Subject: Robot vacuum cleaner for flats, 60,000 a year

We sell floor care to people in small flats with mostly hard floors and a few thin rugs. They want a round robot that vacuums by itself, wipes with water when asked, and disappears under the furniture. Please design one for 60,000 units a year. To sell it at our entry price, we need a factory cost of about 45 euros.

It must pass under a 100 mm gap, and its body may measure no more than 400 mm in any direction in plan, with its water equipment fitted. Without dust and water it may weigh 3 kg. We need at least 0.4 L gross volume for dust, as shops list it, and 0.15 L for water. The owner empties both without tools.

Everyday cleaning must last 2 hours on a charge, at 14 W on average, from the pack that we already buy: 14.4 V, 2.0 Ah, 73 x 67 x 20 mm. At full power we want 1,000 Pa of suction. It should travel at 0.25 m/s or more, sweep right up to the skirting board beside it, and cross 10 mm door strips when dry.

It must not fall down stairs, and a push of 5 N should be enough for it to notice furniture. Our market expects a UV-C light on the floor. Children must not be able to touch the lamp, and it must go out when the robot is lifted.

Owners set a clock and a timed start on the robot, or use our infrared remote from anywhere in the room. It charges from our 19 V adapter, with a 5.5 x 2.1 mm plug, and on our dock, whose two sprung contacts stand 66 mm apart and 48 mm in from its backstop.

The designer's answer:

## What the numbers ask for

The pack holds 14.4 V × 2.0 Ah = 28.8 Wh, which gives 2.06 h at 14 W. I allow the fan about 6 W of that on the everyday setting.

Three load cases size the mechanics:
- **A wheel on a 10 mm strip.** With half of 2.6 kg on a 68 mm wheel, the torque is 12.8 N × 24.1 mm = 0.31 N m. That is twice the motor's rating of 0.15 N m at the wheel, so it can last only briefly.
- **A stalled wheel.** The motor bridge limits it to 0.5 N m.
- **A pull on the open lid.** The grip is 297 mm from the hinge, so with the roller swung forward the robot tips over its caster at about 25.5 N × 132 / 370 = 9 N.

## Layout: what gets the middle of the disc

The dust bin takes the centre, directly over the suction mouth. The battery lies ahead of it, the fan behind it, and a wheel stands on each side. The body is 340 mm across and 80 mm high at the lid; the infrared receiver reaches 90 mm.

| Choice | Alternative | Why it loses |
|---|---|---|
| Plain mouth, two side brushes | 40 mm roller brush | It raises the bin's floor by 26 mm. Even in a body 10 mm higher, the same plan holds 0.30 L. It also costs another drive. |
| Water tank clipped under the rear | Tank beside the dust in the bin | 0.15 L of water leaves less than 0.40 L for dust, even with 10 mm more height. |
| Three gear stages per wheel | Two equal stages | 56:1 then needs 90 teeth; at module 0.8 that gear is 72 mm across, larger than the wheel. |
| Bumper and infrared sensors | Rotating laser scanner and map | It doesn't fit a 45 euro robot. |

## Getting dust from the skirting to the bin

The brush centres are 106 mm from the centre line and the bristles reach 75 mm. Their tips pass 11 mm beyond the bumper's side and come in to 31 mm from the centre line, inside the 92 mm wide mouth. A V-shaped rubber scraper, 152 mm wide at its front, gathers what they miss.

Each brush has a 5,600 rpm motor and three 12:40 stages, 37:1, so it turns at 150 rpm. The rated 0.04 N m gives 0.5 N at the tips; I estimate that the bent bristles need 0.03 N m.

Air rises through a chimney in the bin, then passes a coarse screen and a pleated filter to a 60 mm impeller. At 13,000 rpm its rim runs at 41 m/s. The upper limit of pressure is 1.2 × 41² = 2,000 Pa, so half of that must survive the blades' backward curve and the losses.

## Wheels that keep their grip

Each wheel hangs on an arm that pivots about its own motor's axis, so the motor stays put while the wheel drops 25 mm. With rigid wheels, the mop cloth under the tank could lift them off an uneven floor. A spring presses each wheel down with an estimated 6.5 N.

- **Speed:** 80 rpm × π × 68 mm = 0.28 m/s.
- **Thrust:** the rated 0.15 N m gives 4.4 N. On its spring alone, at a friction of 0.6, the tyre grips with 3.9 N, and the motor can use all of that.
- **Last gear pair at stall:** 0.5 N m / 17.6 mm = 28 N on 4.6 mm of tooth width, about 26 MPa at the root.
- **Hub on its axle flat at stall:** 3 × 500 / (1.97² × 11.7) = 33 MPa. That is close to what ABS bears, so the current limit must hold, and a life test with repeated stalls has to show whether the hub needs a stronger plastic.

Acetal and nylon gears alternate. The 5 mm steel axle runs in two sintered bushes.

## Edges, furniture and lifted robots

Four cliff sensors look down. The front pair is 28 mm ahead of the trailing caster roller, which leaves 0.1 s to stop from 0.28 m/s. Five obstacle sensors look out through the bumper's window.

The bumper slides 4 mm back and 3 mm sideways. Two sprung levers push it forward; when it is hit, they move flags out of light barriers on the main board.

The UV lamp shines through slots 4 mm wide. A switch at each wheel trips near the end of the drop, and either one cuts the lamp by wire, without the controller.

## Lid, keys and charging

The lid opens 93 degrees on two goose-neck arms, whose toes stop under the deck 25 mm from the hinge. At the tipping pull each toe bears 9 × 297 / 25 / 2 = 53 N, so the deck has ribs there.

The clock and three touch keys stay in the housing and shine through the tinted lid, so no cable crosses the hinge. The receiver stands highest, where beams reach it from all round. The charging pads have 14 x 14 mm flats, so docking may be 7 mm off sideways; lengthways, the bumper's travel uses up to 4 mm of that.

## Materials and processes at 60,000 a year

This volume pays for moulds, and moulds let screw posts, wells and clips come free with the large pieces.

| Pieces | Material | Process | What it asks of the shape |
|---|---|---|---|
| Chassis, housings, bumper, bin, tank | ABS | Injection moulding | Walls of 2 to 2.6 mm, draft, cored posts |
| Lid face | Acrylic | Injection moulding | Gate hidden over the finger scoop |
| Window, receiver dome | PC | Injection moulding | An open cone in the dome, which a polished pin forms |
| Fan casing, impeller | PC-ABS | Injection moulding | Shroud welded on, so the blades need no slides |
| Gears, levers, caster fork | Acetal, PA6 | Injection moulding | Sunk webs; spring lips for the roller's pin |
| Wheels | ABS, TPE | Overmoulding | A rib that keys the tyre |
| Axles | Stainless 303 | Turned, flats milled | Steps from 7 to 5 mm; flats open to the side |
| Hinge clamps, charging pads | Steel, brass | Stamping | Flat blanks; two bends in the pads |
| Seals | Foam | Die cutting | Flat outlines |

For the cost aim, one gear case serves both sides, one pinion serves all four brushed motors, and tapping screws of two sizes make most of the screwed joints.

**Bought:** motors, battery, lamp and inverter, switches, jack, filter media, bushes, pins, magnets and screws.

## Leads that can't be swapped dangerously

With wheels and brushes stalled and fan and lamp on, the pack gives 2 × 0.66 + 2 × 0.4 + 1.3 + 0.15 = 3.6 A, or 3.7 A with the electronics, behind a 4 A fuse. Sockets of the main board share a plug only if their pins are alike, so battery voltage can't reach a sensor input. In a brush socket the drop switches wouldn't cut the lamp, so it has a six-pole plug to itself, too wide for the brushes' two-pole sockets, and uses only the outer poles. Harnesses run beside the bin in combs on the wheel housings.

## Assembly and service

1. Wheel arms, brush drives, fan, bin and tank are built on the bench.
2. The chassis takes caster, sensors, lamp, arms, drives, fan and main board, mostly from above.
3. The top housing goes on with eight screws from below, then bin, lid and bumper.
4. Battery, door, brushes and tank come last, from below.

The owner lifts out the bin, pulls off the tank and snaps out the caster roller to clear hair. Battery door and brushes need a screwdriver.

## Check against the brief

| Target | Verdict |
|---|---|
| 100 mm gap | Met: 90 mm |
| 400 mm in plan | Met: 355 mm over bumper and tank; the soft bristles reach further |
| 3 kg | Met by estimate: 2.6 kg |
| 0.4 L dust | Met: 0.45 L gross |
| 0.15 L water | Met: about 0.19 L |
| Wiping when asked | Provided by clipping on the filled tank; without a valve it also seeps at rest, so the seepage is to be tested |
| Emptying without tools | Met: bin, cover, tank and filler plug come off by hand |
| 2 h at 14 W | Capacity just met: 2.06 h, and only while the pack is new; once it has lost 3%, the draw must fall below 14 W, and how has to be worked out; draw to be tested |
| 1,000 Pa | To be tested |
| 0.25 m/s | Met: 0.28 m/s |
| Up to the skirting | Met at the sides: 11 mm beyond the bumper |
| 10 mm strips | Missed: the suction mouth clears 9 mm and the caster's fork 5 mm; lower strips to be tested |
| Stairs | Missed when backing up: no sensor looks backward, and only the controller's limits guard it; forward travel to be tested, also after backing up |
| 5 N push | Estimate 2 to 3 N; to be tested |
| Lamp out of reach, off when lifted | Reach: met, as the slots are 4 mm wide and the small child's test finger 5.6 mm; switching off by the drop switches: to be tested |
| Clock, timed start, remote | Display, keys and receiver provided; the controller's software isn't in the model yet; range to be tested |
| Adapter and dock | Met by a 5.5 x 2.1 mm jack, and pads 66 mm apart and 170 − 122 = 48 mm in; finding the dock to be tested |
| 60,000 a year | Not shown: the processes suit it, but cycle and assembly times have to be worked out |
| 45 euros | Not costed; served by the missing roller brush and scanner, brushed drive motors and shared parts; pieces, moulds and assembly have to be costed before release |

Trade-offs, of which I accept only the last:
- The caster's fork hangs 5 mm above the floor and reaches ahead of the roller, and the soft brush hubs hang lower still, so a 10 mm strip meets them first. A larger roller needs a wider well, and only 2.7 mm separates the well from the battery door, and 4.7 mm from each charging pad, whose place the dock sets. To cross 10 mm, the roller must measure well over 2 × 10 = 20 mm across, at which no push lifts it over, and fork, brush hubs and mouth must ride higher than the strip; whether the longer body stays within 400 mm, and what the higher mouth costs in suction, has to be worked out. The model that follows doesn't have this higher underside, and that holds up its release.
- After reversing, the roller points forward and the cliff sensors lead it by only 8.6 mm until it swings round. None looks backward. So the controller lets it back up only straight over floor that it has just crossed, or off a dock that the manual keeps away from stairs, and then holds it to 8.6 mm / 0.1 s = 0.086 m/s at most until the roller has swung round, which slows each escape from furniture. Before release, a test at a stair edge has to show that these limits are enough. The miss itself stays open until the rear has cliff sensors too, with gaps for them in the tank; the model has neither.
- Only about 0.17 L of the bin lies below the chimney's edge. Loose dust above that can fall back when the fan stops. This stays open: the chimney needs a flap, which isn't drawn, unless trials with a full bin show that the dust stays in.
- There is no stop button; the rocker switch in the side cuts all drives.

design.py (build123d, millimetres) builds the pieces and their assembly, and ends with product, the parts list, where each made piece names the folder of its shop programs. Its other words: bodies: what moves as one, the first standing still; joins: how the copies of a body hold; joints: a tree, each at 0 in the pose drawn; stops: copies that meet at the end of a range; couples: gears, screws, belts and cables; followers: pushed along until they touch; rolls: how it runs on the floor; springs: their two ends; cables: drawn only; order: each copy with the way it comes from, and how far; show: about six seconds of the product at work; along: threaded on before the wire is fixed; yearly: how many are made in a year; spec: the ratings, loads, sizes and flows of such a product; drives: what moves each axis. Part 1 of 3:

FILE: design.py
"""Round robot vacuum and mop. x right, y forward, z up from the floor."""

from functools import cache
from math import acos, asin, cos, degrees, pi, radians, sin, sqrt, tan

from build123d import *


# ---- Mouldings and screws
WALL, THIN, DRAFT, SHUT_OFF = 2.5, 2.0, 0.6, 3  # the last where steel meets steel
PILOT, CLEAR, BOSS = 2.3, 3.2, 6.4  # for 2.9 tapping screws
SMALL_PILOT, SMALL_CLEAR, SMALL_BOSS = 1.8, 2.5, 4.8  # for 2.2 tapping screws
PRESS = 0.02  # a steel pin in ABS
SIDES, MIDDLE = (1, -1), [(0, 0)]  # right and left; a piece's own axis


def both(*points):
    """The points and their twins on the left."""
    return [(side * x, y) for x, y in points for side in SIDES]


def bearing(radius, angle):
    """The point at an angle from straight ahead, clockwise."""
    return radius * sin(radians(angle)), radius * cos(radians(angle))


def lean(height, angle=DRAFT):
    return height * tan(radians(angle))


# ---- Outside
BUMPER_R, BUMPER_BOTTOM, BUMPER_TOP, BUMPER_WALL = 170, 22.7, 83, 2.6
BUMPER_EDGE_R, BUMPER_TRAVEL, SIDE_TRAVEL, EDGE_BLEND = 151.5, 4, 3, 1.2
TONGUE_Y, TONGUE_R, TONGUE_BLEND = 157.5, 22, 30
RECEIVER, RECEIVER_D, RECEIVER_SPIGOT, HEIGHT = (0, 152.5), 20, 17.6, 90
BODY_R, RING_R, TOP = 167.5, 152, 80
STEP = ((150, -3.5), (172, -10.5))  # where the body steps in behind the bumper
BUMPER_END = ((150, 6.5), (172, -0.5))
LID_R, LID_FACE, LID_FRAME, LID_GAP, LID_NOTCH = 145, 2, 1.8, 0.9, TONGUE_R + 3.5
SCOOP, SCOOP_R, SCOOP_SLOPE, LID_LIP = (0, -117.5), 32, 25, 2.9
VENT_XS, VENT_W, VENT_ZS, VENT_H = (-41, 0, 41), 36, (32, 37, 42, 47, 52), 2.2
PANEL_ANGLE, PANEL_OUT, PANEL_W, PANEL_TOP = -17, 162.5, 38, 56
TANK_R, TANK_END, TANK_END_R, TANK_FRONT = 185, (135, -70), 33, -47
TANK_BOTTOM, TANK_SEAM, TANK_TOP = 3, 5, 22.5
FILLER, FILLER_L, FILLER_W, TETHER = (0, -165.5), 24, 7, (19.5, -165.5)
DIGIT_XS, DIGIT_Y, DIGIT_W, DIGIT_H, DIGIT_SLANT, STROKE = (-19, -7.4, 7.4, 19), 103, 8, 15, 5, 1.4
KEYS = ((-22, 86.5, 11), (0, 86, 13), (22, 86.5, 11))  # x, y, size
SIGNS = ((-31.5, 106, 9.5), (31.5, 106, 9.5))  # keys and signs light up as rings
LAMPS = ((-31.5, 97.5, 3), (31, 97.5, 8))
BRUSH, BRUSH_REACH, BRUSH_TURNS = (106, 92), 75, {1: 126, -1: 171}

# ---- Chassis
FLOOR, DISH_R, RIM, RIM_R = 12, 145, 23, 164.8
BED, RIM_TOP = FLOOR + WALL, RIM + WALL
TOWERS, TOWER_TOP = both((92, 112), (142, -8), (108, -88), (62, -124)), 62
BUMPER_LUGS, LUG_W, LUG_TOP = both(bearing(164.3, 14), bearing(164.3, 76)), 5.2, 31
FRONT_SHOE, SIDE_SHOE, SHOE_W, RAMP, FENCE_TOP = (60, 146.6), (148.4, 55), 2, 30, 41  # the shoes' inner ends
BATTERY_Y, BATTERY_SIZE, BATTERY_ROOF = 61.5, (73, 67, 20), 36
DOOR_SIZE, DOOR_SCREWS, LEAD_HOLE, LEAD_HOLE_SIZE = (100, 73), both((45, BATTERY_Y)), (-6, 43), (16, 13)
PLUG_BAY, PLUG_ROOF, BATTERY_PLUG, PLUG_SIZE, PLUG_ENDS = (36, 46.6, 69, 93), 28, (42.6, 77), (5.8, 9.8), (-7, 5.5)
CASTER, CASTER_ROOF, CASTER_BOSS_TOP, TRAIL, ROLLER_D = (0, 122), 31, 49, 10, 18
PADS, PAD_SIZE, PAD_SHEET, PAD_LEG, PAD_HIGH, PAD_BEND = both((33, 122)), (14, 18), 0.4, 6, 7, 0.4
PAD_BARB, PAD_BARB_ZS = 0.3, (WALL + 0.1, WALL + 2.1)
CLIFF_SPOTS = ((144, 12.5), (144, -12.5), (136, 64), (136, -64))  # radius, bearing; the front pair leads the roller by 28
CLIFF_SEAT, POD_TOP, POD_BOTTOM, POD_BLOCK, TOE_IN = 20.5, 22, 13.5, (2.7, 13.7, -3.4, 2.2), 25
EYE_TIP, EYE_FLANGE, EYE_LEAD, LEAD_PITCH = 16.6, 20.9, 9.7, 2.54  # the first two along the beam, from the floor
OBSTACLE_ANGLES, OBSTACLE_R, OBSTACLE_SEAT, OBSTACLE_W = (0, 30, -30, 60, -60), 146.5, 38, 20
MOUTH_Y, MOUTH_SIZE, MOUTH_SCREWS, SCRAPER_SHEET = 2, (92, 12), both((30, -13.5), (58, 11)), 1.4
UV_Y, UV_LENGTH, UV_CAP, UV_SCREWS, UV_SEAT = -67, 102, 8, both((58, -67)), 20
INVERTER, INVERTER_SCREWS = (0, -83), both((24, -83))
TANK_CLIPS, TANK_PEGS, WICKS = both((78, -92), (32, -130)), TOWERS[6:], both(bearing(166, 163), bearing(166, 131))
TAPES, TAPE_ZS = ((0, -120), *both((91, -112))), (1.5, 2.25)
CLIP_W, CLIP_T, CLIP_BARB, CLIP_FACE = 12, 1.1, 0.6, 0.75
CLOTH, CLOTH_FRONT, CLOTH_RIB = 2.2, -76, 178  # tapes, wicks and rib press the cloth's pile on the floor

# ---- Boards
MAIN_Z, MAIN_SIZE, MAIN_Y, BOARD, SMALL_BOARD = 43, (124, 80), 68, 1.6, 1.2
MAIN_SCREWS, MAIN_RESTS = both((32, 44), (32, 88)), both((50, 40), (50, 78))
DISPLAY_Y, DISPLAY_SIZE, DISPLAY_SEAT, DISPLAY_SCREWS = 96, (76, 38), 67, both((43, 96))
MASK_TOP, MASK_SKIN, FILM, CELL_WALL = TOP - LID_FACE, 1, 0.2, 1.1  # the shut lid lies on the mask
CELL_TOP, CELLS_SIZE, TOUCH_D, TOUCH_WIRE = MASK_TOP - MASK_SKIN - FILM, (73.6, 35.6), 9, 0.5

SOCKETS = {  # on the main board: x, y; those of the left side are mirrored
    "wheel": (57.5, 38), "drop": (57.5, 50), "brush": (57.5, 59), "side cliff": (57.5, 69), "side obstacle": (57.5, 80),
    "front cliff": (30, 103), "front obstacle": (40.5, 103), "pads": (-20, 103), "centre obstacle": (-10.5, 103),
    "receiver": (0, 103), "display": (14.5, 103), "fan": (-44, 33), "lamp": (-28, 33), "battery": (13.5, 34.5),
    "switch": (28.5, 34.5), "jack": (43, 33),
}
CLIFF_SOCKET, OBSTACLE_SOCKET, DISPLAY_SOCKET, ENCODER_LEAD, RECEIVER_LEAD = -6.8, -7.5, (11.5, 86.3), 8.3, -5

# ---- Bumper levers
LEVER_PIVOT, LEVER_Z, LEVER_HUB, LEVER_SWING = (50, 137), 57, 54, 5  # the bumper's stop ends the swing at 3.9
LEVER_NOSE, LEVER_PEG, FLAG, SPRING_POST = bearing(163.98, 38), (50, 110), (50.5, 100), (80, 106)
LEVER_STOP = (56.9, 115)  # a lever rests here, and doesn't follow a bumper that moves away from it
FLAG_W, FLAG_COVER = 3.4, 1.1  # its edge stands so far past the beam, and moves 2.5
LEVER_SPRING_Z, PEG_D, PEG_TOP = 62.3, 3, 71.5  # the deck keeps the springs' hooks on the tall pegs

# ---- Lid hinge
DECK, HINGE_Y, HINGE_Z, HINGE_X, HINGE_W, LID_OPEN = 74.5, 152, 73, 30, 14, 93
HINGE_PIN, NECK_RADII, SPOKE_BACK, TOE_R, KNUCKLE_D, SHELF, SHELF_RIB = (3, 22), (13, 19.5), 4.5, 25, 6.8, 52, 7.5
CLAMP_Y, CLAMP_PITCH, CLAMP_SHEET, MAGNET, MAGNET_AT = 147.5, 31, 2, (8, 2), (0, -130)

# ---- Wheel modules (an arm's own x runs from pivot to axle, its z outboard)
SHIFT, BACKLASH, PINION = 0.3, 0.06, 12
WHEEL_STAGES = ((0.5, 48), (0.7, 46), (0.8, 44))  # module, teeth of the wheel
GEAR_XS = [sum(m * (PINION + z) / 2 for m, z in WHEEL_STAGES[: k + 1]) for k in range(3)]
ARM = GEAR_XS[-1]
WHEEL_D, WHEEL_W, WHEEL_Z, AXLE_Y, ARM_X, DROP = 68, 18, 25.5, -33, 92.5, 26
AXLE_Z, PIVOT_Y = WHEEL_D / 2, AXLE_Y + ARM
CASE_SMALL, CASE_LARGE, CASE_DEPTH, SLEEVE_D = 15.5, 21.2, 15, 27.6
CASE_SCREWS, MOTOR_SCREWS = ((-12, 0), (45, 18.3), (45, -18.3)), ((0, 8.5), (0, -8.5))
WELL, HOOD_ROOF = (89, 129, -69, 41.5), 58.5  # inside: x0, x1, y0, y1
HOOD_SCREWS, EAR_D, COMB_YS, COMB_X = ((136.5, 4), (81.5, 10), (100, -76.5)), 9.4, (-5, -55), 83
DROP_SWITCH, SWITCH_SIZE, SWITCH_Z = (102.3, PIVOT_Y), (5.3, 13.3, 6.5), 57.7
CAM_R, PLUNGER_PRESS, PLUNGER_TRAVEL = 21.7, 1.5, 2.1  # the switch trips at 0.8, with the wheel 19 mm down
BARB_Z = SWITCH_Z + SWITCH_SIZE[2] + 0.1
LUG_R, LUG_HALF, SPRING_X, SPRING_PEG_Y = 29, 3, 93, -46
AXLE_D, SEAT_D, AXLE_FLAT, SEAT_FLAT = 5, 7, 1.5, 2.7
AXLE_ENDS, SEAT_ENDS, HUB_ENDS, CLIP_GROOVE = (-1.4, 33.5), (2.5, 12.5), (18.4, 31), (3.2, 0.65)

# ---- Brush drives (a drive's own x runs from the brush to the motor)
BRUSH_MODULE, BRUSH_TEETH, DRIVE_ANGLE, DRIVE_R = 0.5, 40, 230, 13
BRUSH_PITCH = BRUSH_MODULE * (PINION + BRUSH_TEETH) / 2
DRIVE_SEAM, DRIVE_TOP, DRIVE_EAR, GEAR_LEVELS = 27.1, 28.7, 25.1, (16.6, 20.1, 23.6)
DRIVE_SCREWS = ((8, 17), (8, -17), (3 * BRUSH_PITCH + 20, 0))
HUB_TOP, HEX, HUB_R, TUFT_Z, TUFT_D, TUFT_ROOT, TUFT_SLOPE = 11.2, 5.5, 12, 7.8, 3.5, (2, 11), 12  # the root is measured along its arm

# ---- Air path
BIN_Y, BIN_SIZE, BIN_BOTTOM, BIN_TOP, BIN_DRAFT, WELL_TOP = -18, (140, 76), 19, 68, 1, 44
BIN_REAR, BIN_KEY, KEY_BOTTOM = BIN_Y - BIN_SIZE[1] / 2, (BIN_SIZE[0] / 2, BIN_Y + 22), 30
OUTLET_W, OUTLET_ZS, SCREEN_Y, FILTER_SIZE = 60, (52, 62), -36, (72, 43.5, 10)
MOUTH_SEAL, INLET_SEAL, FILTER_SEAL, FILTER_GAP, FILTER_LAND = 3, 4, 3, 2.05, (5, 4)  # soft open-cell foams, squeezed by 30 %
SEAL_LAND, FILTER_WING = BIN_BOTTOM - 0.7 * MOUTH_SEAL, 1.5
HANDLE_Z, HANDLE_X, HANDLE_REACH, HANDLE_BAR, BIN_LIFT = 72.7, 42, 28, 7, 62
FAN, FAN_MOUNTS, FAN_SCREWS = (0, -106), both((47, 0)), ((33, 22), (-38, 23), (20, -31))
VOLUTE_CENTRE, VOLUTE_R, VOLUTE_FLOOR, VOLUTE_TOP, FAN_FACE = (-3, 2.5), 36, 35, 50, 47.5
MOTOR_VENTS, MOTOR_VENT_D = [bearing(8.5, a) for a in (60, 120, 240, 300)], 4  # the impeller's back draws cooling air through them
IMPELLER_D, IMPELLER_Z, BLADES, BLADE_TOP = 60, 38, 7, 46.5
FOAM_Y, FOAM_SIZE, FOAM_Z = -146, (96, 30, 6), 24
STEM_D, STEM_ENDS, STEM_KNURL = 4, (22.5, CASTER_BOSS_TOP + 2.5), 30


# ---- Sketches and features
def rect(x0, x1, y0, y1, r=0):
    with BuildSketch() as s, Locations(((x0 + x1) / 2, (y0 + y1) / 2)):
        RectangleRounded(abs(x1 - x0), abs(y1 - y0), r) if r else Rectangle(abs(x1 - x0), abs(y1 - y0))
    return s.sketch


def panel(w, h, at=(0, 0), r=0):
    return rect(at[0] - w / 2, at[0] + w / 2, at[1] - h / 2, at[1] + h / 2, r)


def outline(*points, r=0):
    with BuildSketch() as s:
        Polygon(*points, align=None)
        if r:
            fillet(s.vertices(), r)
    return s.sketch


def discs(points, d):
    with BuildSketch() as s, Locations(*points):
        Circle(d / 2)
    return s.sketch


def slot(a, b, d):
    run = Vector(*b) - Vector(*a)
    with BuildSketch() as s:
        SlotCenterPoint(Vector(*a) + run / 2, b, d)
    return s.sketch


def profile(points):
    """A closed outline; a third number makes the way to that point an arc of that radius."""
    with BuildSketch() as s:
        with BuildLine():
            for a, b in zip(points, [*points[1:], points[0]]):
                RadiusArc(a[:2], b[:2], b[2]) if len(b) > 2 else Line(a[:2], b[:2])
        make_face()
    return s.sketch


def union(*sketches, less=()):
    with BuildSketch() as s:
        for sketch in sketches:
            add(sketch)
        for sketch in less:
            add(sketch, mode=Mode.SUBTRACT)
    return s.sketch


def pad(sketch, z0, z1, draft=DRAFT, mode=Mode.ADD, on=Plane.XY):
    """Extrudes a sketch from z0 to z1; it narrows by the draft as it goes."""
    with BuildPart() as prism:
        extrude(sketch, abs(z1 - z0), dir=(0, 0, 1), taper=draft)
    rises = prism.part.center().Z > 0
    solid = prism.part if rises == (z1 > z0) else prism.part.mirror(Plane.XY)
    add(solid.moved(on.location * Pos(0, 0, z0)), mode=mode)


def pocket(sketch, z0, z1, draft=DRAFT, on=Plane.XY):
    pad(sketch, z0, z1, draft, Mode.SUBTRACT, on)


def boss(points, d, z0, z1, draft=DRAFT, mode=Mode.ADD, on=Plane.XY):
    """Round bosses, d across at z0."""
    h, way = abs(z1 - z0), Rot(0 if z1 > z0 else 180, 0, 0)
    with Locations(*[on.location * Pos(x, y, (z0 + z1) / 2) * way for x, y in points]):
        Cone(d / 2, d / 2 - lean(h, draft), h, mode=mode) if draft else Cylinder(d / 2, h, mode=mode)


def bore(points, d, z0, z1, draft=0, on=Plane.XY):
    boss(points, d, z0, z1, draft, Mode.SUBTRACT, on)


def seat(points, d, z0, z1, lead=0.8, on=Plane.XY):
    """A bore that grips, with a lead-in at z0."""
    bore(points, d, z0, z1, on=on)
    bore(points, d + 2 * lean(lead, 20), z0, z0 + (lead if z1 > z0 else -lead), 20, on)


def waisted(sketch, z0, z1):
    """A hole that is cored from both ends, and grips in the middle."""
    for end in (z0, z1):
        pocket(sketch, end, (z0 + z1) / 2)


def spun(points, at=(0, 0), arc=360, start=0, mode=Mode.ADD):
    """Revolves an (r, z) profile about an upright axis."""
    section = profile(points).moved(Pos(*at) * Rot(0, 0, start) * Plane.XZ.location)
    revolve(section, Axis((*at, 0), (0, 0, 1)), arc, mode=mode)


def mirrored(part, about=Plane.YZ):
    with BuildPart() as twin:
        add(part)
        mirror(about=about, mode=Mode.REPLACE)
    return twin.part


def on_arc(radius, angle):
    """A place on the front arc, with its y pointing outward."""
    return Rot(0, 0, -angle) * Pos(0, radius)


def spot(place, x=0, y=0, z=0):
    return tuple((place * Pos(x, y, z)).position)


def arm_place(side):
    return Plane((side * ARM_X, PIVOT_Y, AXLE_Z), x_dir=(0, -1, 0), z_dir=(side, 0, 0)).location


def drive_place(side):
    return Pos(side * BRUSH[0], BRUSH[1]) * Rot(0, 0, DRIVE_ANGLE if side > 0 else 180 - DRIVE_ANGLE)


def grown(box, by):
    x0, x1, y0, y1 = box
    return x0 - by, x1 + by, y0 - by, y1 + by


def sided(box, side):
    return side * box[0], side * box[1], *box[2:]


ACROSS = Plane.YZ  # sketch (y, z), extruded along x
ALONG = Plane.XZ  # sketch (x, z), extruded along -y
PANEL_PLACE = Rot(0, 0, PANEL_ANGLE) * Plane.YZ.offset(PANEL_OUT).location
DRIVE_BOSSES = [spot(drive_place(side), *p)[:2] for side in SIDES for p in DRIVE_SCREWS]
CLIFFS, CLIFF_PLACES = [bearing(*at) for at in CLIFF_SPOTS], [on_arc(*at) for at in CLIFF_SPOTS]
OBSTACLES = [bearing(OBSTACLE_R, a) for a in OBSTACLE_ANGLES]
FAN_POSTS = [(FAN[0] + x, FAN[1] + y) for x, y in FAN_MOUNTS]
CLAMP_SCREWS = both((HINGE_X - CLAMP_PITCH / 2, CLAMP_Y), (HINGE_X + CLAMP_PITCH / 2, CLAMP_Y))


# ---- Chassis and what closes it from below
def bin_outline(z, gap=0, r=8):
    grow = gap - lean(BIN_TOP - z, BIN_DRAFT)
    return panel(BIN_SIZE[0] + 2 * grow, BIN_SIZE[1] + 2 * grow, (0, BIN_Y), r + grow)


def battery_outline(gap):
    return panel(BATTERY_SIZE[0] + 2 * gap, BATTERY_SIZE[1] + 2 * gap, (0, BATTERY_Y), 2 + gap)


def mouth_outline(gap):
    return panel(MOUTH_SIZE[0] + 2 * gap, MOUTH_SIZE[1] + 2 * gap, (0, MOUTH_Y), 3 + gap)


def key_groove():
    """Takes the rib that lets the bin in one way round only."""
    return panel(6.4, 3.4, BIN_KEY)


@cache
def chassis_underside():
    """The room below the chassis: its dish, wells, screw towers and cored posts."""
    with BuildPart() as air:
        spun([(0, FLOOR), (DISH_R, FLOOR), (DISH_R + 10, RIM), (260, RIM), (260, -20), (0, -20)])
        bore(both(BRUSH), 31.6, RIM, FLOOR, 1)
        pad(panel(*DOOR_SIZE, (0, BATTERY_Y), 4), FLOOR, FLOOR + THIN, 0)
        pad(battery_outline(0.7), FLOOR + THIN, BATTERY_ROOF)
        pad(rect(*grown(PLUG_BAY, 0.1)), FLOOR + THIN, PLUG_ROOF)
        boss(DOOR_SCREWS, SMALL_PILOT, FLOOR + THIN, 20.5, 0)
        boss(MOUTH_SCREWS, SMALL_PILOT, FLOOR, 18, 0)
        boss([CASTER], 42.6, FLOOR, CASTER_ROOF, 1)
        boss(TOWERS, 7.2, FLOOR - 1, TOWER_TOP - THIN)
        boss(both(LEVER_PIVOT), 5, FLOOR - 1, 50.5)
        boss(both(SPRING_POST), 4.4, FLOOR, 54)
        boss(both(LEVER_STOP), 4.4, FLOOR, LEVER_Z + 1)
        boss(OBSTACLES, 3.4, FLOOR - 1, 30)
        boss(both(*HOOD_SCREWS), 3.4, FLOOR, 23.5)
        boss(FAN_POSTS, 4, FLOOR, 30)
    return air.part


def chassis_wells():
    """Wells for bin, battery and caster, and the sill, channels and ribs that back the exhaust foam."""
    w, h, t = FOAM_SIZE
    with BuildPart() as wells:
        pad(bin_outline(WELL_TOP, 2.4), BED, WELL_TOP)
        pocket(bin_outline(WELL_TOP, 0.3).moved(Pos(0, -0.15)), WELL_TOP, BED, BIN_DRAFT)  # the inlet seal presses the bin forward
        pocket(key_groove(), WELL_TOP, KEY_BOTTOM - 1)
        pad(mouth_outline(5.2), BED, SEAL_LAND, 0)
        pad(union(*[panel(1.6, 50, (x, BIN_Y - 6)) for x in (-59, 59)]), BED, BIN_BOTTOM)
        pad(panel(DOOR_SIZE[0] + 4, DOOR_SIZE[1] + 4, (0, BATTERY_Y), 6), BED, BED + THIN, 0)
        pad(battery_outline(2.9), BED, BATTERY_ROOF + WALL)
        pad(rect(*grown(PLUG_BAY, 2.3), 2), BED, PLUG_ROOF + WALL)
        boss([CASTER], 47, BED - 1, CASTER_ROOF + WALL, 1)
        boss([CASTER], 9, CASTER_ROOF + WALL, CASTER_BOSS_TOP)
        with BuildPart():
            pad(panel(w + 2, THIN, (0, FOAM_Y)), BED - 1, FOAM_Z)
            pad(union(*[panel(8.5, t + 5.6, (side * (w / 2 - 1.75), FOAM_Y)) for side in SIDES]), BED - 1, FOAM_Z + h)
            pocket(panel(w - 0.6, t + 0.6, (0, FOAM_Y)), FOAM_Z + h, FOAM_Z)
        pad(union(*[panel(2.4, 4, (side * VENT_XS[2] / 2, FOAM_Y - t / 2 - 2)) for side in SIDES]), BED - 1, FOAM_Z + h)
    return wells.part


def chassis_posts():
    """Towers, posts and screw bosses, with the ribs between them."""
    with BuildPart() as posts:
        with BuildPart():
            boss(TOWERS, 11, BED - 1, TOWER_TOP + 1.5)
            bore(TOWERS, BOSS + 0.2, TOWER_TOP + 1.5, TOWER_TOP)
            boss(FAN_POSTS, 8, BED, VOLUTE_FLOOR - 2)
            boss(FAN_POSTS, 4.5, VOLUTE_FLOOR - 2, VOLUTE_FLOOR + 4, 0)
            ends = zip(both((62, -124), (108, -88), (62, -124)), both((108, -88), (118, -70.2), (47, -106)))
            pad(union(*[slot(a, b, 1.6) for a, b in ends]), BED, 20)
        with BuildPart():
            boss(both(LEVER_PIVOT), 8.8, BED - 1, LEVER_HUB)
            boss(both(LEVER_PIVOT), 4.5, LEVER_HUB, LEVER_Z + 3.3, 0)
            boss(both(LEVER_STOP), 8, BED, LEVER_Z + 3)
            boss(both(SPRING_POST), 8, BED, 56)
            boss(both(SPRING_POST), PEG_D + 0.1, 56, PEG_TOP)
            boss(OBSTACLES, 6.6, BED - 1, OBSTACLE_SEAT)
            boss(both(*HOOD_SCREWS), 7, BED, AXLE_Z)
            boss(DRIVE_BOSSES, BOSS, BED, DRIVE_EAR)
        with BuildPart():
            boss(MAIN_SCREWS, SMALL_BOSS + 0.4, BATTERY_ROOF + WALL, MAIN_Z)
            boss(MAIN_RESTS, 3.6, BED, MAIN_Z)
            boss(CLIFFS, SMALL_BOSS, BED - 1, CLIFF_SEAT)
            boss(UV_SCREWS + INVERTER_SCREWS, SMALL_BOSS, BED, UV_SEAT)
            boss(DOOR_SCREWS, SMALL_BOSS + 0.4, BED + THIN, 22)
            boss(MOUTH_SCREWS, SMALL_BOSS, BED, 18)
    return posts.part


def chassis_holes():
    lamp_slots = [panel(4, 7, (x, UV_Y), 1) for x in range(-36, 37, 6)]  # too narrow for a child's finger
    pad_slots = [panel(PAD_LEG, PAD_SHEET, (x, y + side * (PAD_SIZE[1] - PAD_SHEET) / 2)) for x, y in PADS for side in SIDES]
    clip_slots = [panel(4, CLIP_W + 1, (x - (1.2 if x > 0 else -1.2), y)) for x, y in TANK_CLIPS]
    with BuildPart() as holes:
        boss(TOWERS, CLEAR, TOWER_TOP, TOWER_TOP - THIN, 0)
        boss(both(LEVER_PIVOT), SMALL_PILOT, LEVER_Z + 3.3, 53, 0)
        boss(both(*HOOD_SCREWS), PILOT, AXLE_Z, 25.5, 0)
        boss(DRIVE_BOSSES, PILOT, DRIVE_EAR, BED, 0)
        boss(FAN_POSTS, SMALL_PILOT, VOLUTE_FLOOR + 4, 32, 0)
        boss(OBSTACLES, SMALL_PILOT, OBSTACLE_SEAT, 31.7, 0)
        boss(MAIN_SCREWS, SMALL_PILOT, MAIN_Z, BATTERY_ROOF + 1.3, 0)
        boss(CLIFFS + UV_SCREWS + INVERTER_SCREWS, SMALL_PILOT, CLIFF_SEAT, BED - 0.5, 0)
        boss([CASTER], STEM_D + 0.2, CASTER_BOSS_TOP, CASTER_ROOF, 0)
        pad(panel(PLUG_SIZE[0] + 0.1, PLUG_SIZE[1] + 0.1, BATTERY_PLUG), PLUG_ROOF + WALL, PLUG_ROOF, 0)
        boss(both(BRUSH), 11.4, BED, FLOOR, 0)
        pad(union(*[rect(*sided(grown(POD_BLOCK, 0.15), side)).moved(place) for place in CLIFF_PLACES for side in SIDES]), CLIFF_SEAT, FLOOR, 0)
        pad(mouth_outline(1.8), SEAL_LAND, FLOOR, 0)
        pad(union(*lamp_slots, *pad_slots, *clip_slots), BED, FLOOR, 0)
    return holes.part


@cache
def make_chassis():
    with BuildPart() as chassis:
        # Dish, with a rim that leaves the bumper its travel
        with BuildSketch() as rim:
            with Locations((0, SIDE_TRAVEL - BUMPER_TRAVEL - 0.1)):
                Circle(BUMPER_R - BUMPER_WALL - SIDE_TRAVEL - 0.2)
            add(rect(-180, 180, -180, -6), mode=Mode.SUBTRACT)
            add(union(discs(MIDDLE, 2 * RIM_R), less=[rect(-180, 180, -6, 180)]))
        extrude(rim.sketch.moved(Pos(0, 0, FLOOR - 1)), RIM_TOP - FLOOR + 1)
        spun([(0, BED), (DISH_R - 1.1, BED), (DISH_R + 8.9, RIM_TOP), (0, RIM_TOP)], mode=Mode.SUBTRACT)
        bore(both(BRUSH), 27, RIM_TOP, BED, 1)
        spun([(154.2, RIM_TOP), (156.4, RIM_TOP), (156.2, FENCE_TOP), (154.4, FENCE_TOP)], arc=160, start=10)
        pocket(union(*[panel(OBSTACLE_W + 0.4, 12, (0, 154)).moved(Rot(0, 0, -a)) for a in OBSTACLE_ANGLES]), FENCE_TOP, OBSTACLE_SEAT, 0)
        bumper_ways()
        # Wheel wells, with the lower halves of the arms' saddles
        x0, x1, y0, _ = grown(WELL, -0.4)
        opening = ((x0, y0), (x1, y0), (x1, 10), (108.5, 10), (108.5, 26), (x0, 26))
        for side in SIDES:
            pocket(rect(*sided(WELL, side), 2), AXLE_Z, BED)
            with BuildPart():
                pad(rect(*sided(grown(WELL, THIN + 0.2), side), 4), BED - 1, AXLE_Z)
                pocket(rect(*sided(WELL, side), 2), AXLE_Z, BED)
                arm_saddles(side)
        pocket(union(*[outline(*[(side * x, y) for x, y in opening], r=2) for side in SIDES]), BED, FLOOR - 1, 0)
        add([chassis_wells(), chassis_posts()])
        add(chassis_underside(), mode=Mode.SUBTRACT)
        add(chassis_holes(), mode=Mode.SUBTRACT)
    return chassis.part


def bumper_ways():
    """Notches for the bumper's lugs, gaps in the fence for its shoes, and the stops whose ramps centre it."""
    half, play = LUG_W / 2, SIDE_TRAVEL + 0.4
    for x, y in BUMPER_LUGS:
        ahead = y > abs(x)
        notch = (abs(x) - half - play, abs(x) + half + play if ahead else 180, y - half - BUMPER_TRAVEL, 180 if ahead else y + half + 1.5)
        pocket(rect(*sided(notch, 1 if x > 0 else -1), 1.5), RIM_TOP, FLOOR - 1, 0)
    x, y = SIDE_SHOE[0], SIDE_SHOE[1] + SHOE_W / 2
    gaps = (FRONT_SHOE[0] - play - 2, FRONT_SHOE[0] + play + 2, 130, 160), (135, 160, y - BUMPER_TRAVEL - 4, y + 1)
    pocket(union(*[rect(*sided(gap, side)) for gap in gaps for side in SIDES]), RIM_TOP, FENCE_TOP + 1, -DRAFT)
    stop = [(x - play, y - lean(play, RAMP)), (x, y), (x + 5, y), (x + 4.2, y + 2.2), (x - play - 1.6, y + 2.2)]
    for side in SIDES:
        pad(outline(*[(side * u, v) for u, v in stop]), RIM_TOP, LUG_TOP - 0.5)


def arm_saddles(side):
    pivot = [(PIVOT_Y, AXLE_Z)]
    bore(pivot, 4.2, side * (WELL[0] - 3), side * (WELL[0] + 1), on=ACROSS)
    bore(pivot, SLEEVE_D + 0.3, side * (WELL[1] - 1), side * (WELL[1] + 3), on=ACROSS)


def make_battery_door():
    with BuildPart() as door:
        pad(panel(DOOR_SIZE[0] - 0.6, DOOR_SIZE[1] - 0.6, (0, BATTERY_Y), 3.7), FLOOR, FLOOR + THIN, 0)
        bore(DOOR_SCREWS, SMALL_CLEAR, FLOOR, FLOOR + THIN)
        pocket(slot((-8, BATTERY_Y + 31), (8, BATTERY_Y + 31), 3), FLOOR, FLOOR + 0.7, 0)  # nail grip
    return door.part


def make_battery_pad():
    with BuildPart() as foam:
        pad(panel(56, 36, r=3), 0, 3, 0)
    return foam.part


def scraper_outline(inset):
    """The V behind the mouth, open at the front."""
    corner, tip = (50 - 0.5 * inset, -20 + inset), (76 - 1.2 * inset, 19)
    return outline((-corner[0], corner[1]), corner, tip, (-tip[0], tip[1]))


def make_scraper():
    with BuildPart() as scraper:
        pad(scraper_outline(0), FLOOR - SCRAPER_SHEET, FLOOR, 0)
        pad(union(scraper_outline(0), less=[scraper_outline(1.5)]), FLOOR - SCRAPER_SHEET, 0.5, 0)
        pocket(union(mouth_outline(1.7), discs(MOUTH_SCREWS, 7.2)), FLOOR, FLOOR - SCRAPER_SHEET, 0)
    return scraper.part


def make_suction_mouth():
    face = FLOOR - SCRAPER_SHEET + 0.2  # squeezes the scraper's flange
    with BuildPart() as mouth:
        pad(scraper_outline(1.9), face, face - 1.8, 0)
        pad(mouth_outline(1.6), face, BED + 2.5)
        boss(MOUTH_SCREWS, 7, face, FLOOR, 0)
        pocket(mouth_outline(0.1), face - 1.8, BED + 2.5, 1)
        bore(MOUTH_SCREWS, 4.6, face - 1.8, FLOOR - 1.5)
        bore(MOUTH_SCREWS, SMALL_CLEAR, FLOOR - 1.5, FLOOR)
    return mouth.part


def make_mouth_seal():
    """So narrow that 3 N squeeze it."""
    with BuildPart() as seal:
        pad(union(mouth_outline(5), less=[mouth_outline(2)]), 0, MOUTH_SEAL, 0)
    return seal.part


def make_charging_pad():
    w, length = PAD_SIZE
    t, half, r, top = PAD_SHEET, length / 2, PAD_BEND, PAD_HIGH
    section = [(-half, top), (-half, r), (-half + r + t, -t, -r - t), (half - r - t, -t), (half, r, -r - t), (half, top), (half - t, top),
               (half - t, r), (half - t - r, 0, r), (-half + t + r, 0), (-half + t, r, r), (-half + t, top)]
    with BuildPart() as contact:
        pad(profile(section), -PAD_LEG / 2, PAD_LEG / 2, 0, on=ACROSS)
        pad(panel(w, length - 4, r=1), -t, 0, 0)
        barbs = outline(*both((PAD_LEG / 2 + PAD_BARB, PAD_BARB_ZS[0])), *both((PAD_LEG / 2, PAD_BARB_ZS[1]))[::-1])
        for side in SIDES:
            pad(barbs, side * (half - t), side * half, 0, on=ALONG)
    return contact.part


def make_cliff_pod():
    """Two channels, walled off from each other, whose axes cross on the floor. Its y is the height, its z points outward."""
    inner, outer, back, front = POD_BLOCK
    with BuildPart() as pod:
        pad(union(rect(-outer, outer, POD_BOTTOM, POD_TOP), less=[rect(-inner, inner, 0, CLIFF_SEAT)]), back, front)
        for side in SIDES:
            beam = Rot(0, 0, -side * TOE_IN)
            pocket(rect(-1.6, 1.6, 0, EYE_FLANGE + 1).moved(beam), front, -1.55)
            pocket(rect(-2.1, 2.1, EYE_FLANGE - 0.02, 30).moved(beam), front, -2.25)
        bore(both((11.5, 15.7), (4.7, 19.4)), 1.8, front, -2, DRAFT)
        pocket(rect(-SMALL_CLEAR / 2, SMALL_CLEAR / 2, CLIFF_SEAT - 1, POD_TOP + 1), front, -SMALL_CLEAR / 2)
    return pod.part


def make_lamp_cover():
    top = BED + UV_CAP
    with BuildPart() as cover:
        pad(panel(UV_LENGTH + 4, UV_CAP + 4, (0, UV_Y), 1.5), BED, top + 1.6)
        pad(panel(2 * UV_SCREWS[0][0] + 7, 7, (0, UV_Y), 3), UV_SEAT, UV_SEAT + 1.6, 0)
        pocket(panel(UV_LENGTH + 0.5, UV_CAP + 0.4, (0, UV_Y)), BED, top)
        bore(UV_SCREWS, SMALL_CLEAR, UV_SEAT, UV_SEAT + 1.6)
        bore(both((UV_LENGTH / 2 - 4, UV_Y)), 3, top, top + 1.6)  # for the leads
    return cover.part


# ---- Top housing
def behind(line, back=0):
    """All that lies behind a slanted cut on each side."""
    (x0, y0), (x1, y1) = [(x, y - back) for x, y in line]
    return outline((x1, -190), (x1, y1), (x0, y0), (-x0, y0), (-x1, y1), (-x1, -190))


def cut_edges(body):
    """The edges that such a cut leaves on a round outside."""
    return [e for e in body.edges() if e.geom_type not in (GeomType.LINE, GeomType.CIRCLE)]


def collar_outline(gap):
    return panel(BIN_SIZE[0] + 12 + 2 * gap, BIN_SIZE[1] + 2.5 + 2 * gap, (0, BIN_Y), 8 + gap)


def vent_slots():
    return union(*[panel(VENT_W, VENT_H, (x, z), 1) for x in VENT_XS for z in VENT_ZS])


def shelf_outline(gap):
    with BuildSketch() as shelf:
        Circle(160.5 + gap)
        add(rect(1 - SHELF - gap, SHELF - 1 + gap, 140, 170), mode=Mode.INTERSECT)
    return shelf.sketch


@cache
def housing_skin():
    """The top housing as a solid: shoulder, stepped front, lid recess, hinge shelf and bin opening."""
    with BuildPart() as skin:
        spun([(0, RIM), (BODY_R, RIM), (BODY_R - 1.6, 69), (164.2, 73, -6), (RING_R, TOP - 0.5, -26), (0, TOP - 0.5)])
        pad(behind(STEP), RIM, TOP, mode=Mode.INTERSECT)
        fillet(cut_edges(skin), EDGE_BLEND)
        spun([(0, RIM), (158, RIM), (157.4, 73), (RING_R, TOP - 0.5, -7), (RING_R - 0.4, TOP), (0, TOP)])
        bore(MIDDLE, 2 * (LID_R + LID_GAP), TOP, DECK, 1)
        bore([SCOOP], 2 * SCOOP_R, TOP, DECK, SCOOP_SLOPE)  # finger scoop
        # Hinge shelf and bin opening
        pocket(rect(-SHELF, SHELF, 130, 170), TOP, DECK)
        pad(shelf_outline(0), RIM, DECK, 0)
        groove, half = HINGE_PIN[0] + 0.1, HINGE_PIN[1] / 2 + 0.3
        for side in SIDES:
            bore([(HINGE_Y, HINGE_Z)], groove, side * (HINGE_X - half), side * (HINGE_X + half), on=ACROSS)
            pocket(panel(2 * half, groove, (side * HINGE_X, HINGE_Y)), DECK, HINGE_Z, 0)
        bore(CLAMP_SCREWS, SMALL_PILOT, DECK, 68)
        bore([MAGNET_AT], MAGNET[0] + 0.1, DECK, DECK - MAGNET[1])
        pocket(collar_outline(0), DECK, WELL_TOP + 2.3, 1)
    return skin.part


def shelf_ribs():
    """Ribs beside the necks' slots and thick strips beside the display carry the open lid's stop."""
    under, root = DECK - WALL, DISPLAY_Y + DISPLAY_SIZE[1] / 2 + 2.5
    ribs = [(HINGE_X + v * (HINGE_W / 2 + 1.5) - 1, HINGE_X + v * (HINGE_W / 2 + 1.5) + 1, root, HINGE_Y + 2.5) for v in SIDES]
    strip = [(DISPLAY_SIZE[0] / 2 + 1.2, 60), (DISPLAY_SIZE[0] / 2 + 1.2, root - 1), (0, root - 1), (0, HINGE_Y - TOE_R - 1.5),
             (HINGE_X + HINGE_W / 2 + 1, HINGE_Y - TOE_R - 1.5), (HINGE_X + HINGE_W / 2 + 1, 136), (SHELF, 136), (SHELF, 60)]
    pocket(union(*[outline(*[(side * x, y) for x, y in strip]) for side in SIDES]), under, under - 2, 0)
    pocket(union(*[rect(*sided(rib, side)) for rib in ribs for side in SIDES]), under, under - SHELF_RIB)


@cache
def make_top_housing():
    under, turn = DECK - WALL, Rot(0, 0, PANEL_ANGLE)
    with BuildPart() as room:
        spun([(0, RIM), (BODY_R - 2.4, RIM), (BODY_R - 4, 68.9), (162.5, 71.3, -3.6), (151.6, 77.2, -23.6), (0, 77.2)])
        pad(behind(STEP, 2.4), RIM, TOP, mode=Mode.INTERSECT)
        spun([(0, RIM), (155.7, RIM), (155.1, 73), (151.6, 77.2, -4.7), (0, 77.2)])
        bore(MIDDLE, 2 * (LID_R + LID_GAP + 2.4), TOP, under, 1)
        bore([SCOOP], 2 * (SCOOP_R + 3), TOP, under, SCOOP_SLOPE)
        pocket(rect(-SHELF - WALL, SHELF + WALL, 130, 170), TOP, under)
        # The front skirt ends above the sensors; the rest stands on the chassis rim
        pad(rect(-170, 170, 22, 170), RIM, TOWER_TOP)
        pad(rect(-SHELF, SHELF, 130, 170), TOWER_TOP, under)
        bay = discs(MIDDLE, 2 * BODY_R - 4.8)
        pad(union(bay, rect(-170, 170, -14, 30), less=[union(behind(STEP), less=[bay])]), RIM, RIM_TOP, 0)
        # Bin collar, bosses, ribs and the channel of the switch panel
        pocket(collar_outline(2), under, WELL_TOP + 0.3, 1)
        bore(TOWERS, BOSS + 0.2, TOP, TOWER_TOP, DRAFT)
        bore(DISPLAY_SCREWS, SMALL_BOSS + 0.2, under, DISPLAY_SEAT, DRAFT)
        bore(CLAMP_SCREWS, SMALL_BOSS, under, 66.8, DRAFT)
        bore([MAGNET_AT], MAGNET[0] + 3.4, under, DECK - MAGNET[1] - 1.6)
        pocket(union(*[panel(HINGE_PIN[1] + 3.4, 6.6, (side * HINGE_X, HINGE_Y - 0.1)) for side in SIDES]), under, 69.6, 0)
        ribs = [slot(a, b, 1.5) for a, b in zip(both((40, -58.5), (62, -124), (60, 22.5), (62, -124)), both((62, -124), (108, -88), (92, 112), (0, -124)))]
        pocket(union(*ribs), under, under - 3, 0)
        shelf_ribs()
        pocket(panel(FOAM_SIZE[0] - 6, 1.8, (0, FOAM_Y)), TOP - 2, FOAM_Z + FOAM_SIZE[1])
        for side in SIDES:
            a, b = side * (PANEL_W / 2 + 0.5), side * (PANEL_W / 2 + 3.1)
            back, c = PANEL_OUT - THIN, b + side * 2.2
            hook = outline((back - 2.3, a), (back, a), (back, b), (168, b), (168, c), (back - 2.3, c))
            pocket(hook.moved(turn), TOP - 4, 32)
    with BuildPart() as housing:
        add(housing_skin())
        add(room.part, mode=Mode.SUBTRACT)
        pocket(vent_slots(), 150, 170, 0, on=ALONG)
        pocket(rect(PANEL_OUT - 1, 175, -PANEL_W / 2 - 0.3, PANEL_W / 2 + 0.3).moved(turn), RIM, PANEL_TOP)
        # Openings and pilot holes
        pocket(union(bin_outline(WELL_TOP + 2.3, 0.5), key_groove()), WELL_TOP + 2.3, WELL_TOP, 0)
        pocket(rect(-37, 37, BIN_REAR - 8, BIN_REAR + 3), WELL_TOP, 69)
        pocket(panel(DISPLAY_SIZE[0] + 0.3, DISPLAY_SIZE[1] + 0.3, (0, DISPLAY_Y), 3), DECK, under, 0)
        neck_slots = [rect(x - HINGE_W / 2 - 0.3, x + HINGE_W / 2 + 0.3, HINGE_Y - NECK_RADII[1] - 0.8, 170, 1) for x in (HINGE_X, -HINGE_X)]
        pocket(union(rect(-7, 7, 141, 170), *neck_slots), 69, DECK, 0)
        bore(TOWERS, PILOT, TOWER_TOP, 71.5)
        bore(DISPLAY_SCREWS, SMALL_PILOT, DISPLAY_SEAT, 73)
    return housing.part


ROCKER, JACK = (-8, 41), (9.5, 41)


def make_switch_panel():
    middle, w, h = (0, (RIM_TOP + PANEL_TOP) / 2 - 0.1), PANEL_W - 0.4, PANEL_TOP - RIM_TOP - 0.2
    with BuildPart() as plate:
        # A raised frame, whose sill follows the body's round
        pad(panel(w, h, middle), 0, 6)
        pocket(rect(-w, w, RIM_TOP + 1.5, PANEL_TOP + 1), 6, 2.8)
        pocket(panel(w - 3, h - 3.2, middle, 2), 2.8, 0)
        boss([(0, -PANEL_OUT)], 2 * BODY_R, 0, -TOP, 0, Mode.INTERSECT, ALONG)
        pad(rect(-PANEL_W / 2 - 3, PANEL_W / 2 + 3, RIM_TOP, PANEL_TOP + 2), 0, -THIN, 0)
        pocket(panel(12.7, 19, ROCKER), 0, -THIN, 0)  # cut-out for a 21 x 15 rocker
        bore([JACK], 8.2, 0, -THIN)  # for the M8 body of a 5.5 x 2.1 jack
    return plate.part


# ---- Lid
def notched(radius, notch, blend):
    """A circle that gives way to the bumper's tongue."""
    with BuildSketch() as s:
        Circle(radius)
        with Locations((0, TONGUE_Y)):
            Circle(notch, mode=Mode.SUBTRACT)
        fillet([v for v in s.vertices() if v.Y > 100], blend)
    return s.sketch


def make_lid_face():
    with BuildPart() as face:
        pad(notched(LID_R, LID_NOTCH, TONGUE_BLEND - 4), TOP - LID_FACE, TOP, 0)
        chamfer(face.edges().group_by(Axis.Z)[-1], 0.6)
    return face.part


@cache
def make_lid_frame():
    top = TOP - LID_FACE
    under = top - LID_FRAME
    hinge, (inner, outer), toe = (HINGE_Y, HINGE_Z), NECK_RADII, HINGE_Z - DECK + WALL
    spoke = Pos(*hinge) * Rot(0, 0, 180 + LID_OPEN)
    with BuildPart() as frame:
        pad(notched(LID_R - 0.4, LID_NOTCH + 0.4, TONGUE_BLEND - 4.4), top, under, 0)
        pocket(rect(-40, 40, -LID_R - 1, LID_LIP - LID_R), top, under, 0)  # leaves the face as a lip over the scoop
        spun([(140.5, under), (142, under), (141.9, DECK), (140.6, DECK)], arc=300, start=120)
        boss([MAGNET_AT], MAGNET[0] + 3, under, DECK + 0.2, 0)
        bore([MAGNET_AT], MAGNET[0] + 0.1, DECK + 0.2, DECK + 0.2 + MAGNET[1])
        half = [(62, 52), (62, 121), (38, 136), (22, 136), (10, 129)]  # a thick rim leads the necks' load round the window
        pad(outline(*half, *[(-x, y) for x, y in half[::-1]], r=3), under, DECK + 0.2, 0)
        pocket(panel(DISPLAY_SIZE[0] + 2, DISPLAY_SIZE[1] + 3, (0, DISPLAY_Y), 4), top, DECK, 0)
        # Goose necks: an arc about the hinge, and a spoke whose toe meets the deck from below when the lid is open
        root_out, root_in = [bearing(r, 90 + LID_OPEN + degrees(asin((under + 0.5 - HINGE_Z) / r))) for r in (outer, inner)]
        arc = profile([bearing(inner, 80), (*root_in, inner), root_out, (*bearing(outer, 80), -outer)])
        arm = outline((0, -0.8), (inner - 2, -0.8), (inner + 1, -3.8), (inner + 1, toe), (TOE_R, toe), (TOE_R, SPOKE_BACK), (6, SPOKE_BACK), (0, 3))
        cored = [spot(spoke * Rot(0, 0, 4 - 19 * k), (inner + outer) / 2)[:2] for k in range(6)]  # on the neutral axis
        for side in SIDES:
            with BuildPart():
                for sketch in (arc, arm, discs(MIDDLE, KNUCKLE_D)):
                    pad(sketch.moved(spoke), side * (HINGE_X - HINGE_W / 2), side * (HINGE_X + HINGE_W / 2), on=ACROSS)
                pad(panel(HINGE_W, 50, (side * HINGE_X, HINGE_Y)), top, HINGE_Z - TOE_R - 1, mode=Mode.INTERSECT)
                bore(cored, 2.4, side * (HINGE_X + HINGE_W / 2), side * (HINGE_X - HINGE_W / 2 + WALL), DRAFT, ACROSS)
                seat([hinge], HINGE_PIN[0] - 1.5 * PRESS, side * (HINGE_X + HINGE_W / 2), 0, on=ACROSS)
    return frame.part


def clamp_outline():
    half, gap = CLAMP_PITCH / 2 + 4.5, HINGE_W / 2 + 0.5
    return [(-half, -5), (half, -5), (half, 3), (half - 5, 7.5), (gap, 7.5), (gap, 0.8), (-gap, 0.8), (-gap, 7.5), (5 - half, 7.5), (-half, 3)]


def make_hinge_clamp():
    with BuildPart() as clamp:
        pad(outline(*clamp_outline(), r=0.8), 0, CLAMP_SHEET, 0)
        bore(both((CLAMP_PITCH / 2, 0)), SMALL_CLEAR, 0, CLAMP_SHEET)
    return clamp.part


# ---- Display
def segments():
    """Middle and direction of each bar of the four digits, a to g."""
    w, h, slant = DIGIT_W / 2, DIGIT_H / 2, tan(radians(DIGIT_SLANT))
    bars = ((0, h, 0), (w, h / 2, 1), (w, -h / 2, 1), (0, -h, 0), (-w, -h / 2, 1), (-w, h / 2, 1), (0, 0, 0))
    return [(x + u + v * slant, DIGIT_Y + v, upright * (90 - DIGIT_SLANT)) for x in DIGIT_XS for u, v, upright in bars]


def lit_marks(gap):
    """The bars, dots and key rings that the light comes through."""
    with BuildSketch() as marks:
        with Locations(*[Pos(x, y) * Rot(0, 0, a) for x, y, a in segments()]):
            SlotOverall(5.6 + 2 * gap, STROKE + 2 * gap)
        with Locations((0.2, DIGIT_Y + 3), (-0.2, DIGIT_Y - 3)):
            Circle(0.8 + gap)
        for x, y, length in LAMPS:
            add(panel(length + 2 * gap, STROKE + 0.4 + 2 * gap, (x, y), 0.7))
        for x, y, size in KEYS + SIGNS:
            ring = panel(size + 2 * gap, size + 2 * gap, (x, y), size / 3 + gap)
            hole = panel(size - 2.2 - 2 * gap, size - 2.2 - 2 * gap, (x, y), size / 3 - 1.1 - gap)
            add(union(ring, less=[hole, panel(1.3 - 2 * gap, size + 2, (x, y))]))
    return marks.sketch


def make_light_mask():
    w, h = DISPLAY_SIZE
    with BuildPart() as mask:
        pad(panel(w, h, (0, DISPLAY_Y), 3), DECK - WALL, MASK_TOP)
        pad(panel(w + 1.6, h + 1.6, (0, DISPLAY_Y), 3.8), DECK - WALL, DISPLAY_SEAT)
        pocket(panel(CELLS_SIZE[0] + 0.3, CELLS_SIZE[1] + 0.3, (0, DISPLAY_Y), 2), DISPLAY_SEAT, MASK_TOP - MASK_SKIN)
        pocket(panel(6, 1.4, (0, DISPLAY_Y + CELLS_SIZE[1] / 2)), DISPLAY_SEAT, DISPLAY_SEAT + 3)  # for the stub of the reflector's gate
        pocket(lit_marks(0.05), MASK_TOP, MASK_TOP - MASK_SKIN, 0)
    return mask.part


def make_diffuser():
    with BuildPart() as film:
        pad(panel(*CELLS_SIZE, (0, DISPLAY_Y), 2), 0, FILM, 0)
    return film.part

def light_cells():
    """A cell under each bar, dot, sign, lamp and key; the others keep the walls even."""
    w, h, slant = DIGIT_W / 2, DIGIT_H / 2, tan(radians(DIGIT_SLANT))
    bar = [(-3, 0), (-1.8, -1.2), (1.8, -1.2), (3, 0), (1.8, 1.2), (-1.8, 1.2)]

    def slanted(x, points):
        return outline(*[(x + u + v * slant, DIGIT_Y + v) for u, v in points])

    def block(half, high, level):
        return [(-half, level - high), (half, level - high), (half, level + high), (-half, level + high)]

    shapes = [[(u, v + level) for u, v in bar] for level in (-h, 0, h)]
    shapes += [[(a * w - v, b * h / 2 + u) for u, v in bar] for a in SIDES for b in SIDES]
    shapes += [block(1.7, 1.45, b * h / 2) for b in SIDES]
    cells = [slanted(x, shape) for x in DIGIT_XS for shape in shapes] + [slanted(0, block(1.1, 4, b * 4.6)) for b in SIDES]
    edge, low, high = CELLS_SIZE[0] / 2 - CELL_WALL, DISPLAY_Y - CELLS_SIZE[1] / 2 + CELL_WALL, DISPLAY_Y + CELLS_SIZE[1] / 2 - CELL_WALL
    row, split = DIGIT_Y - h - 1.2 - CELL_WALL, 100
    boxes = [(8, 15, low, row), (16.1, 27.9, low, row), (29, edge, low, row),
             (26, edge, row + CELL_WALL, split - CELL_WALL / 2), (26, edge, split + CELL_WALL / 2, high)]
    return union(*cells, rect(-6.9, 6.9, low, row, 1), *[rect(*sided(box, side), 1) for box in boxes for side in SIDES])


def make_reflector():
    with BuildPart() as reflector:
        pad(panel(*CELLS_SIZE, (0, DISPLAY_Y), 2), DISPLAY_SEAT, CELL_TOP)
        pocket(light_cells(), CELL_TOP, DISPLAY_SEAT)
    return reflector.part


# ---- Bumper
def bumper_r(z):
    return BUMPER_R - lean(z - BUMPER_BOTTOM)


WINDOW_ZS, WINDOW_SHEET, WINDOW_ARC = (32, 54), 1.4, 136
WINDOW_REACH = bearing(BUMPER_R, WINDOW_ARC / 2)[0] + 0.3
REBATE_ZS = WINDOW_ZS[0] - 0.4, WINDOW_ZS[1] + 0.1  # with room below for the gate's stub


def bumper_inside():
    return [(0, BUMPER_BOTTOM), (BUMPER_R - BUMPER_WALL, BUMPER_BOTTOM), (bumper_r(73.5) - BUMPER_WALL, 73.5), (161.8, TOP + 0.6, -7.4), (0, TOP + 0.6)]


def lug_outline(x, y):
    """A screw lug, from its hole out to the bumper's wall."""
    half, side = LUG_W / 2, 1 if x > 0 else -1
    return rect(x - half, x + half, y - half, 175) if y > abs(x) else rect(x - side * half, side * 175, y - half, y + half)


def shoe_boxes():
    """The fins on which the bumper stands and slides on the chassis rim, from their ends out to its wall."""
    (x0, y0), (x1, y1), half = FRONT_SHOE, SIDE_SHOE, SHOE_W / 2
    return [sided(box, side) for box in ((x0 - half, x0 + half, y0, 175), (x1, 175, y1 - half, y1 + half)) for side in SIDES]


def sensor_openings():
    return union(*[rect(bearing(168, a - 4.5)[0], bearing(168, a + 4.5)[0], WINDOW_ZS[0] + 4, WINDOW_ZS[1] - 5, 2) for a in OBSTACLE_ANGLES])


@cache
def make_bumper():
    with BuildPart() as bumper:
        spun([(0, BUMPER_BOTTOM), (BUMPER_R, BUMPER_BOTTOM), (bumper_r(73.5), 73.5), (162.5, BUMPER_TOP, -10), (0, BUMPER_TOP)], start=270)
        pocket(behind(BUMPER_END), BUMPER_TOP, BUMPER_BOTTOM)
        pocket(notched(BUMPER_EDGE_R, TONGUE_R, TONGUE_BLEND), BUMPER_TOP, TOP - 1, 0)
        rim = bumper.edges().group_by(Axis.Z)[-1].sort_by(SortBy.LENGTH)[:-1]
        fillet([*rim, *cut_edges(bumper)], EDGE_BLEND)
        with BuildPart(mode=Mode.SUBTRACT):
            spun(bumper_inside(), start=270)
            pocket(union(*[lug_outline(*p) for p in BUMPER_LUGS]), BUMPER_BOTTOM, LUG_TOP, 0)
            pocket(union(*[rect(*box, 0.6) for box in shoe_boxes()]), LUG_TOP, RIM_TOP)
        bore([RECEIVER], RECEIVER_SPIGOT + 0.1, BUMPER_TOP, TOP)
        # Rebate for the window, an opening for each obstacle sensor, pilot holes
        z0, z1 = REBATE_ZS
        with BuildPart(mode=Mode.SUBTRACT):
            spun([(bumper_r(z0) - WINDOW_SHEET, z0), (175, z0), (175, z1), (bumper_r(z1) - WINDOW_SHEET, z1)], arc=180)
            pad(rect(-WINDOW_REACH, WINDOW_REACH, 0, 180), z0 - 1, z1 + 1, 0, Mode.INTERSECT)
        pocket(sensor_openings(), -40, -175, 0, on=ALONG)
        bore(BUMPER_LUGS, SMALL_PILOT, BUMPER_BOTTOM, LUG_TOP - 1.5)
    return bumper.part


def make_bumper_window():
    z0, z1 = WINDOW_ZS
    r0, r1 = bumper_r(z0), bumper_r(z1)
    with BuildPart() as window:
        spun([(r0 - WINDOW_SHEET, z0), (r0, z0), (r1, z1), (r1 - WINDOW_SHEET, z1)], arc=WINDOW_ARC, start=90 - WINDOW_ARC / 2)
    return window.part


def make_bumper_retainer():
    with BuildPart() as strip:
        pad(union(discs(MIDDLE, 2 * BUMPER_R - 1), less=[discs(MIDDLE, 2 * 159.3), behind(BUMPER_END, -1)]), BUMPER_BOTTOM, BUMPER_BOTTOM - THIN, 0)
        bore(BUMPER_LUGS, SMALL_CLEAR, BUMPER_BOTTOM, BUMPER_BOTTOM - THIN)
    return strip.part


CAP_SEAM, CAP_SKIN, RECEIVER_SEAT = 5.2, 1.2, -4.7  # from the bumper's top


def make_receiver_dome():
    """Inside hangs a lens with a hollow cone of 45 degrees, which reflects level beams from all round down to the receiver"""
    r, s, top, apex = RECEIVER_D / 2, RECEIVER_SPIGOT / 2, HEIGHT - BUMPER_TOP - CAP_SKIN, 1.9
    with BuildPart() as dome:
        spun([(0, apex), (0, 0.8), (4.7, 0.8), (4.8, top - 1.2), (7.4, top - 1.2), (7.6, RECEIVER_SEAT), (s - 0.3, RECEIVER_SEAT), (s, -2.5), (s, 0),
              (r + 0.4, 0), (r + 0.3, 2.5), (r, 2.8), (r - 0.05, CAP_SEAM), (8.3, CAP_SEAM), (8.2, top), (top - apex, top)])
    return dome.part


def make_receiver_cap():
    """Keeps dust out of the cone, and the room's light off the receiver."""
    r, h = RECEIVER_D / 2, HEIGHT - BUMPER_TOP
    with BuildPart() as cap:
        spun([(0, h), (0, h - CAP_SKIN), (8.25, h - CAP_SKIN), (8.35, CAP_SEAM), (r - 0.05, CAP_SEAM), (r - 0.1, h - 1), (r - 1.1, h, -1)])
    return cap.part


LIP_Z = LEVER_SPRING_Z + 1.2


def lever_notch():
    """Lets the mould reach the lip that keeps the spring's hook on the peg."""
    x, y = LEVER_PEG
    return union(rect(x - 4, x, y - 1.1, y + 1.1), less=[discs([LEVER_PEG], PEG_D)])


@cache
def make_right_lever():
    top = LEVER_Z + 3
    with BuildPart() as lever:
        pad(union(slot(LEVER_PIVOT, LEVER_NOSE, 6), slot(LEVER_PIVOT, FLAG, 6), discs([LEVER_PIVOT], 9)), top, LEVER_Z, 0)
        boss([LEVER_PIVOT], 8, LEVER_Z, LEVER_HUB + 0.1, 0)
        pad(panel(FLAG_W, 1.6, (FLAG[0] + FLAG_COVER - FLAG_W / 2, FLAG[1])), LEVER_Z, 49)
        boss([LEVER_PEG], PEG_D, top, LEVER_SPRING_Z + 3, 0)
        pad(panel(2.6, 2, (LEVER_PEG[0] - 1.3, LEVER_PEG[1])), LIP_Z, LEVER_SPRING_Z + 3, 0)
        pocket(lever_notch(), LEVER_Z, LIP_Z, 0)
        bore([LEVER_PIVOT], 4.7, top, LEVER_HUB)
    return lever.part


def make_left_lever():
    return mirrored(make_right_lever())


# ---- Water tank
def tank_outline(inset):
    """A circle whose ends curl in, cut off at the front."""
    (cx, cy), r = TANK_END, TANK_END_R - inset
    far, front = TANK_R - inset, TANK_FRONT - inset
    centre = Vector(cx, cy).normalized() * (TANK_R - TANK_END_R)
    meet, tip = centre.normalized() * far, centre.X + sqrt(r**2 - (front - centre.Y) ** 2)
    return profile([(-tip, front), (-meet.X, meet.Y, -r), (meet.X, meet.Y, -far), (tip, front, -r)])


def tank_body(wall):
    """The tank as a solid, or with a wall the water in it."""
    top = TANK_TOP - wall
    with BuildPart() as body:
        pad(tank_outline(wall), TANK_SEAM, top, 1.5)
        fillet(body.edges().group_by(Axis.Z)[-1].filter_by(GeomType.LINE, reverse=True), 4 - wall)
        r, knee = DISH_R + 1 + wall, FLOOR - 0.45 * wall
        spun([(0, TANK_SEAM), (r - 0.2, TANK_SEAM), (r, knee), (r + 10, knee + 11), (r + 10, 30), (0, 30)], start=90, mode=Mode.SUBTRACT)
    return body.part


def make_tank_top():
    with BuildPart() as tank:
        add(tank_body(0))
        add(tank_body(THIN), mode=Mode.SUBTRACT)
        bore([(0, -161)], 1.2, TANK_TOP, TANK_TOP - THIN)  # air inlet
    return tank.part


def filler_outline(gap):
    return panel(FILLER_L + 2 * gap, FILLER_W + 2 * gap, FILLER, 3 + gap)


def wheel_relief():
    """Clears wheels and lamp, and stays inside the tank's inner wall."""
    half = [(131, 0), (131, -62), (123, CLOTH_FRONT)]
    return outline(*half, *[(-x, y) for x, y in half[::-1]], r=4)


def clip_windows():
    windows = [(x + CLIP_FACE - 0.1, x + CLIP_FACE + 2.5, y - CLIP_W / 2, y + CLIP_W / 2) for x, y in TANK_CLIPS[::2]]
    return union(*[rect(*sided(window, side)) for window in windows for side in SIDES])
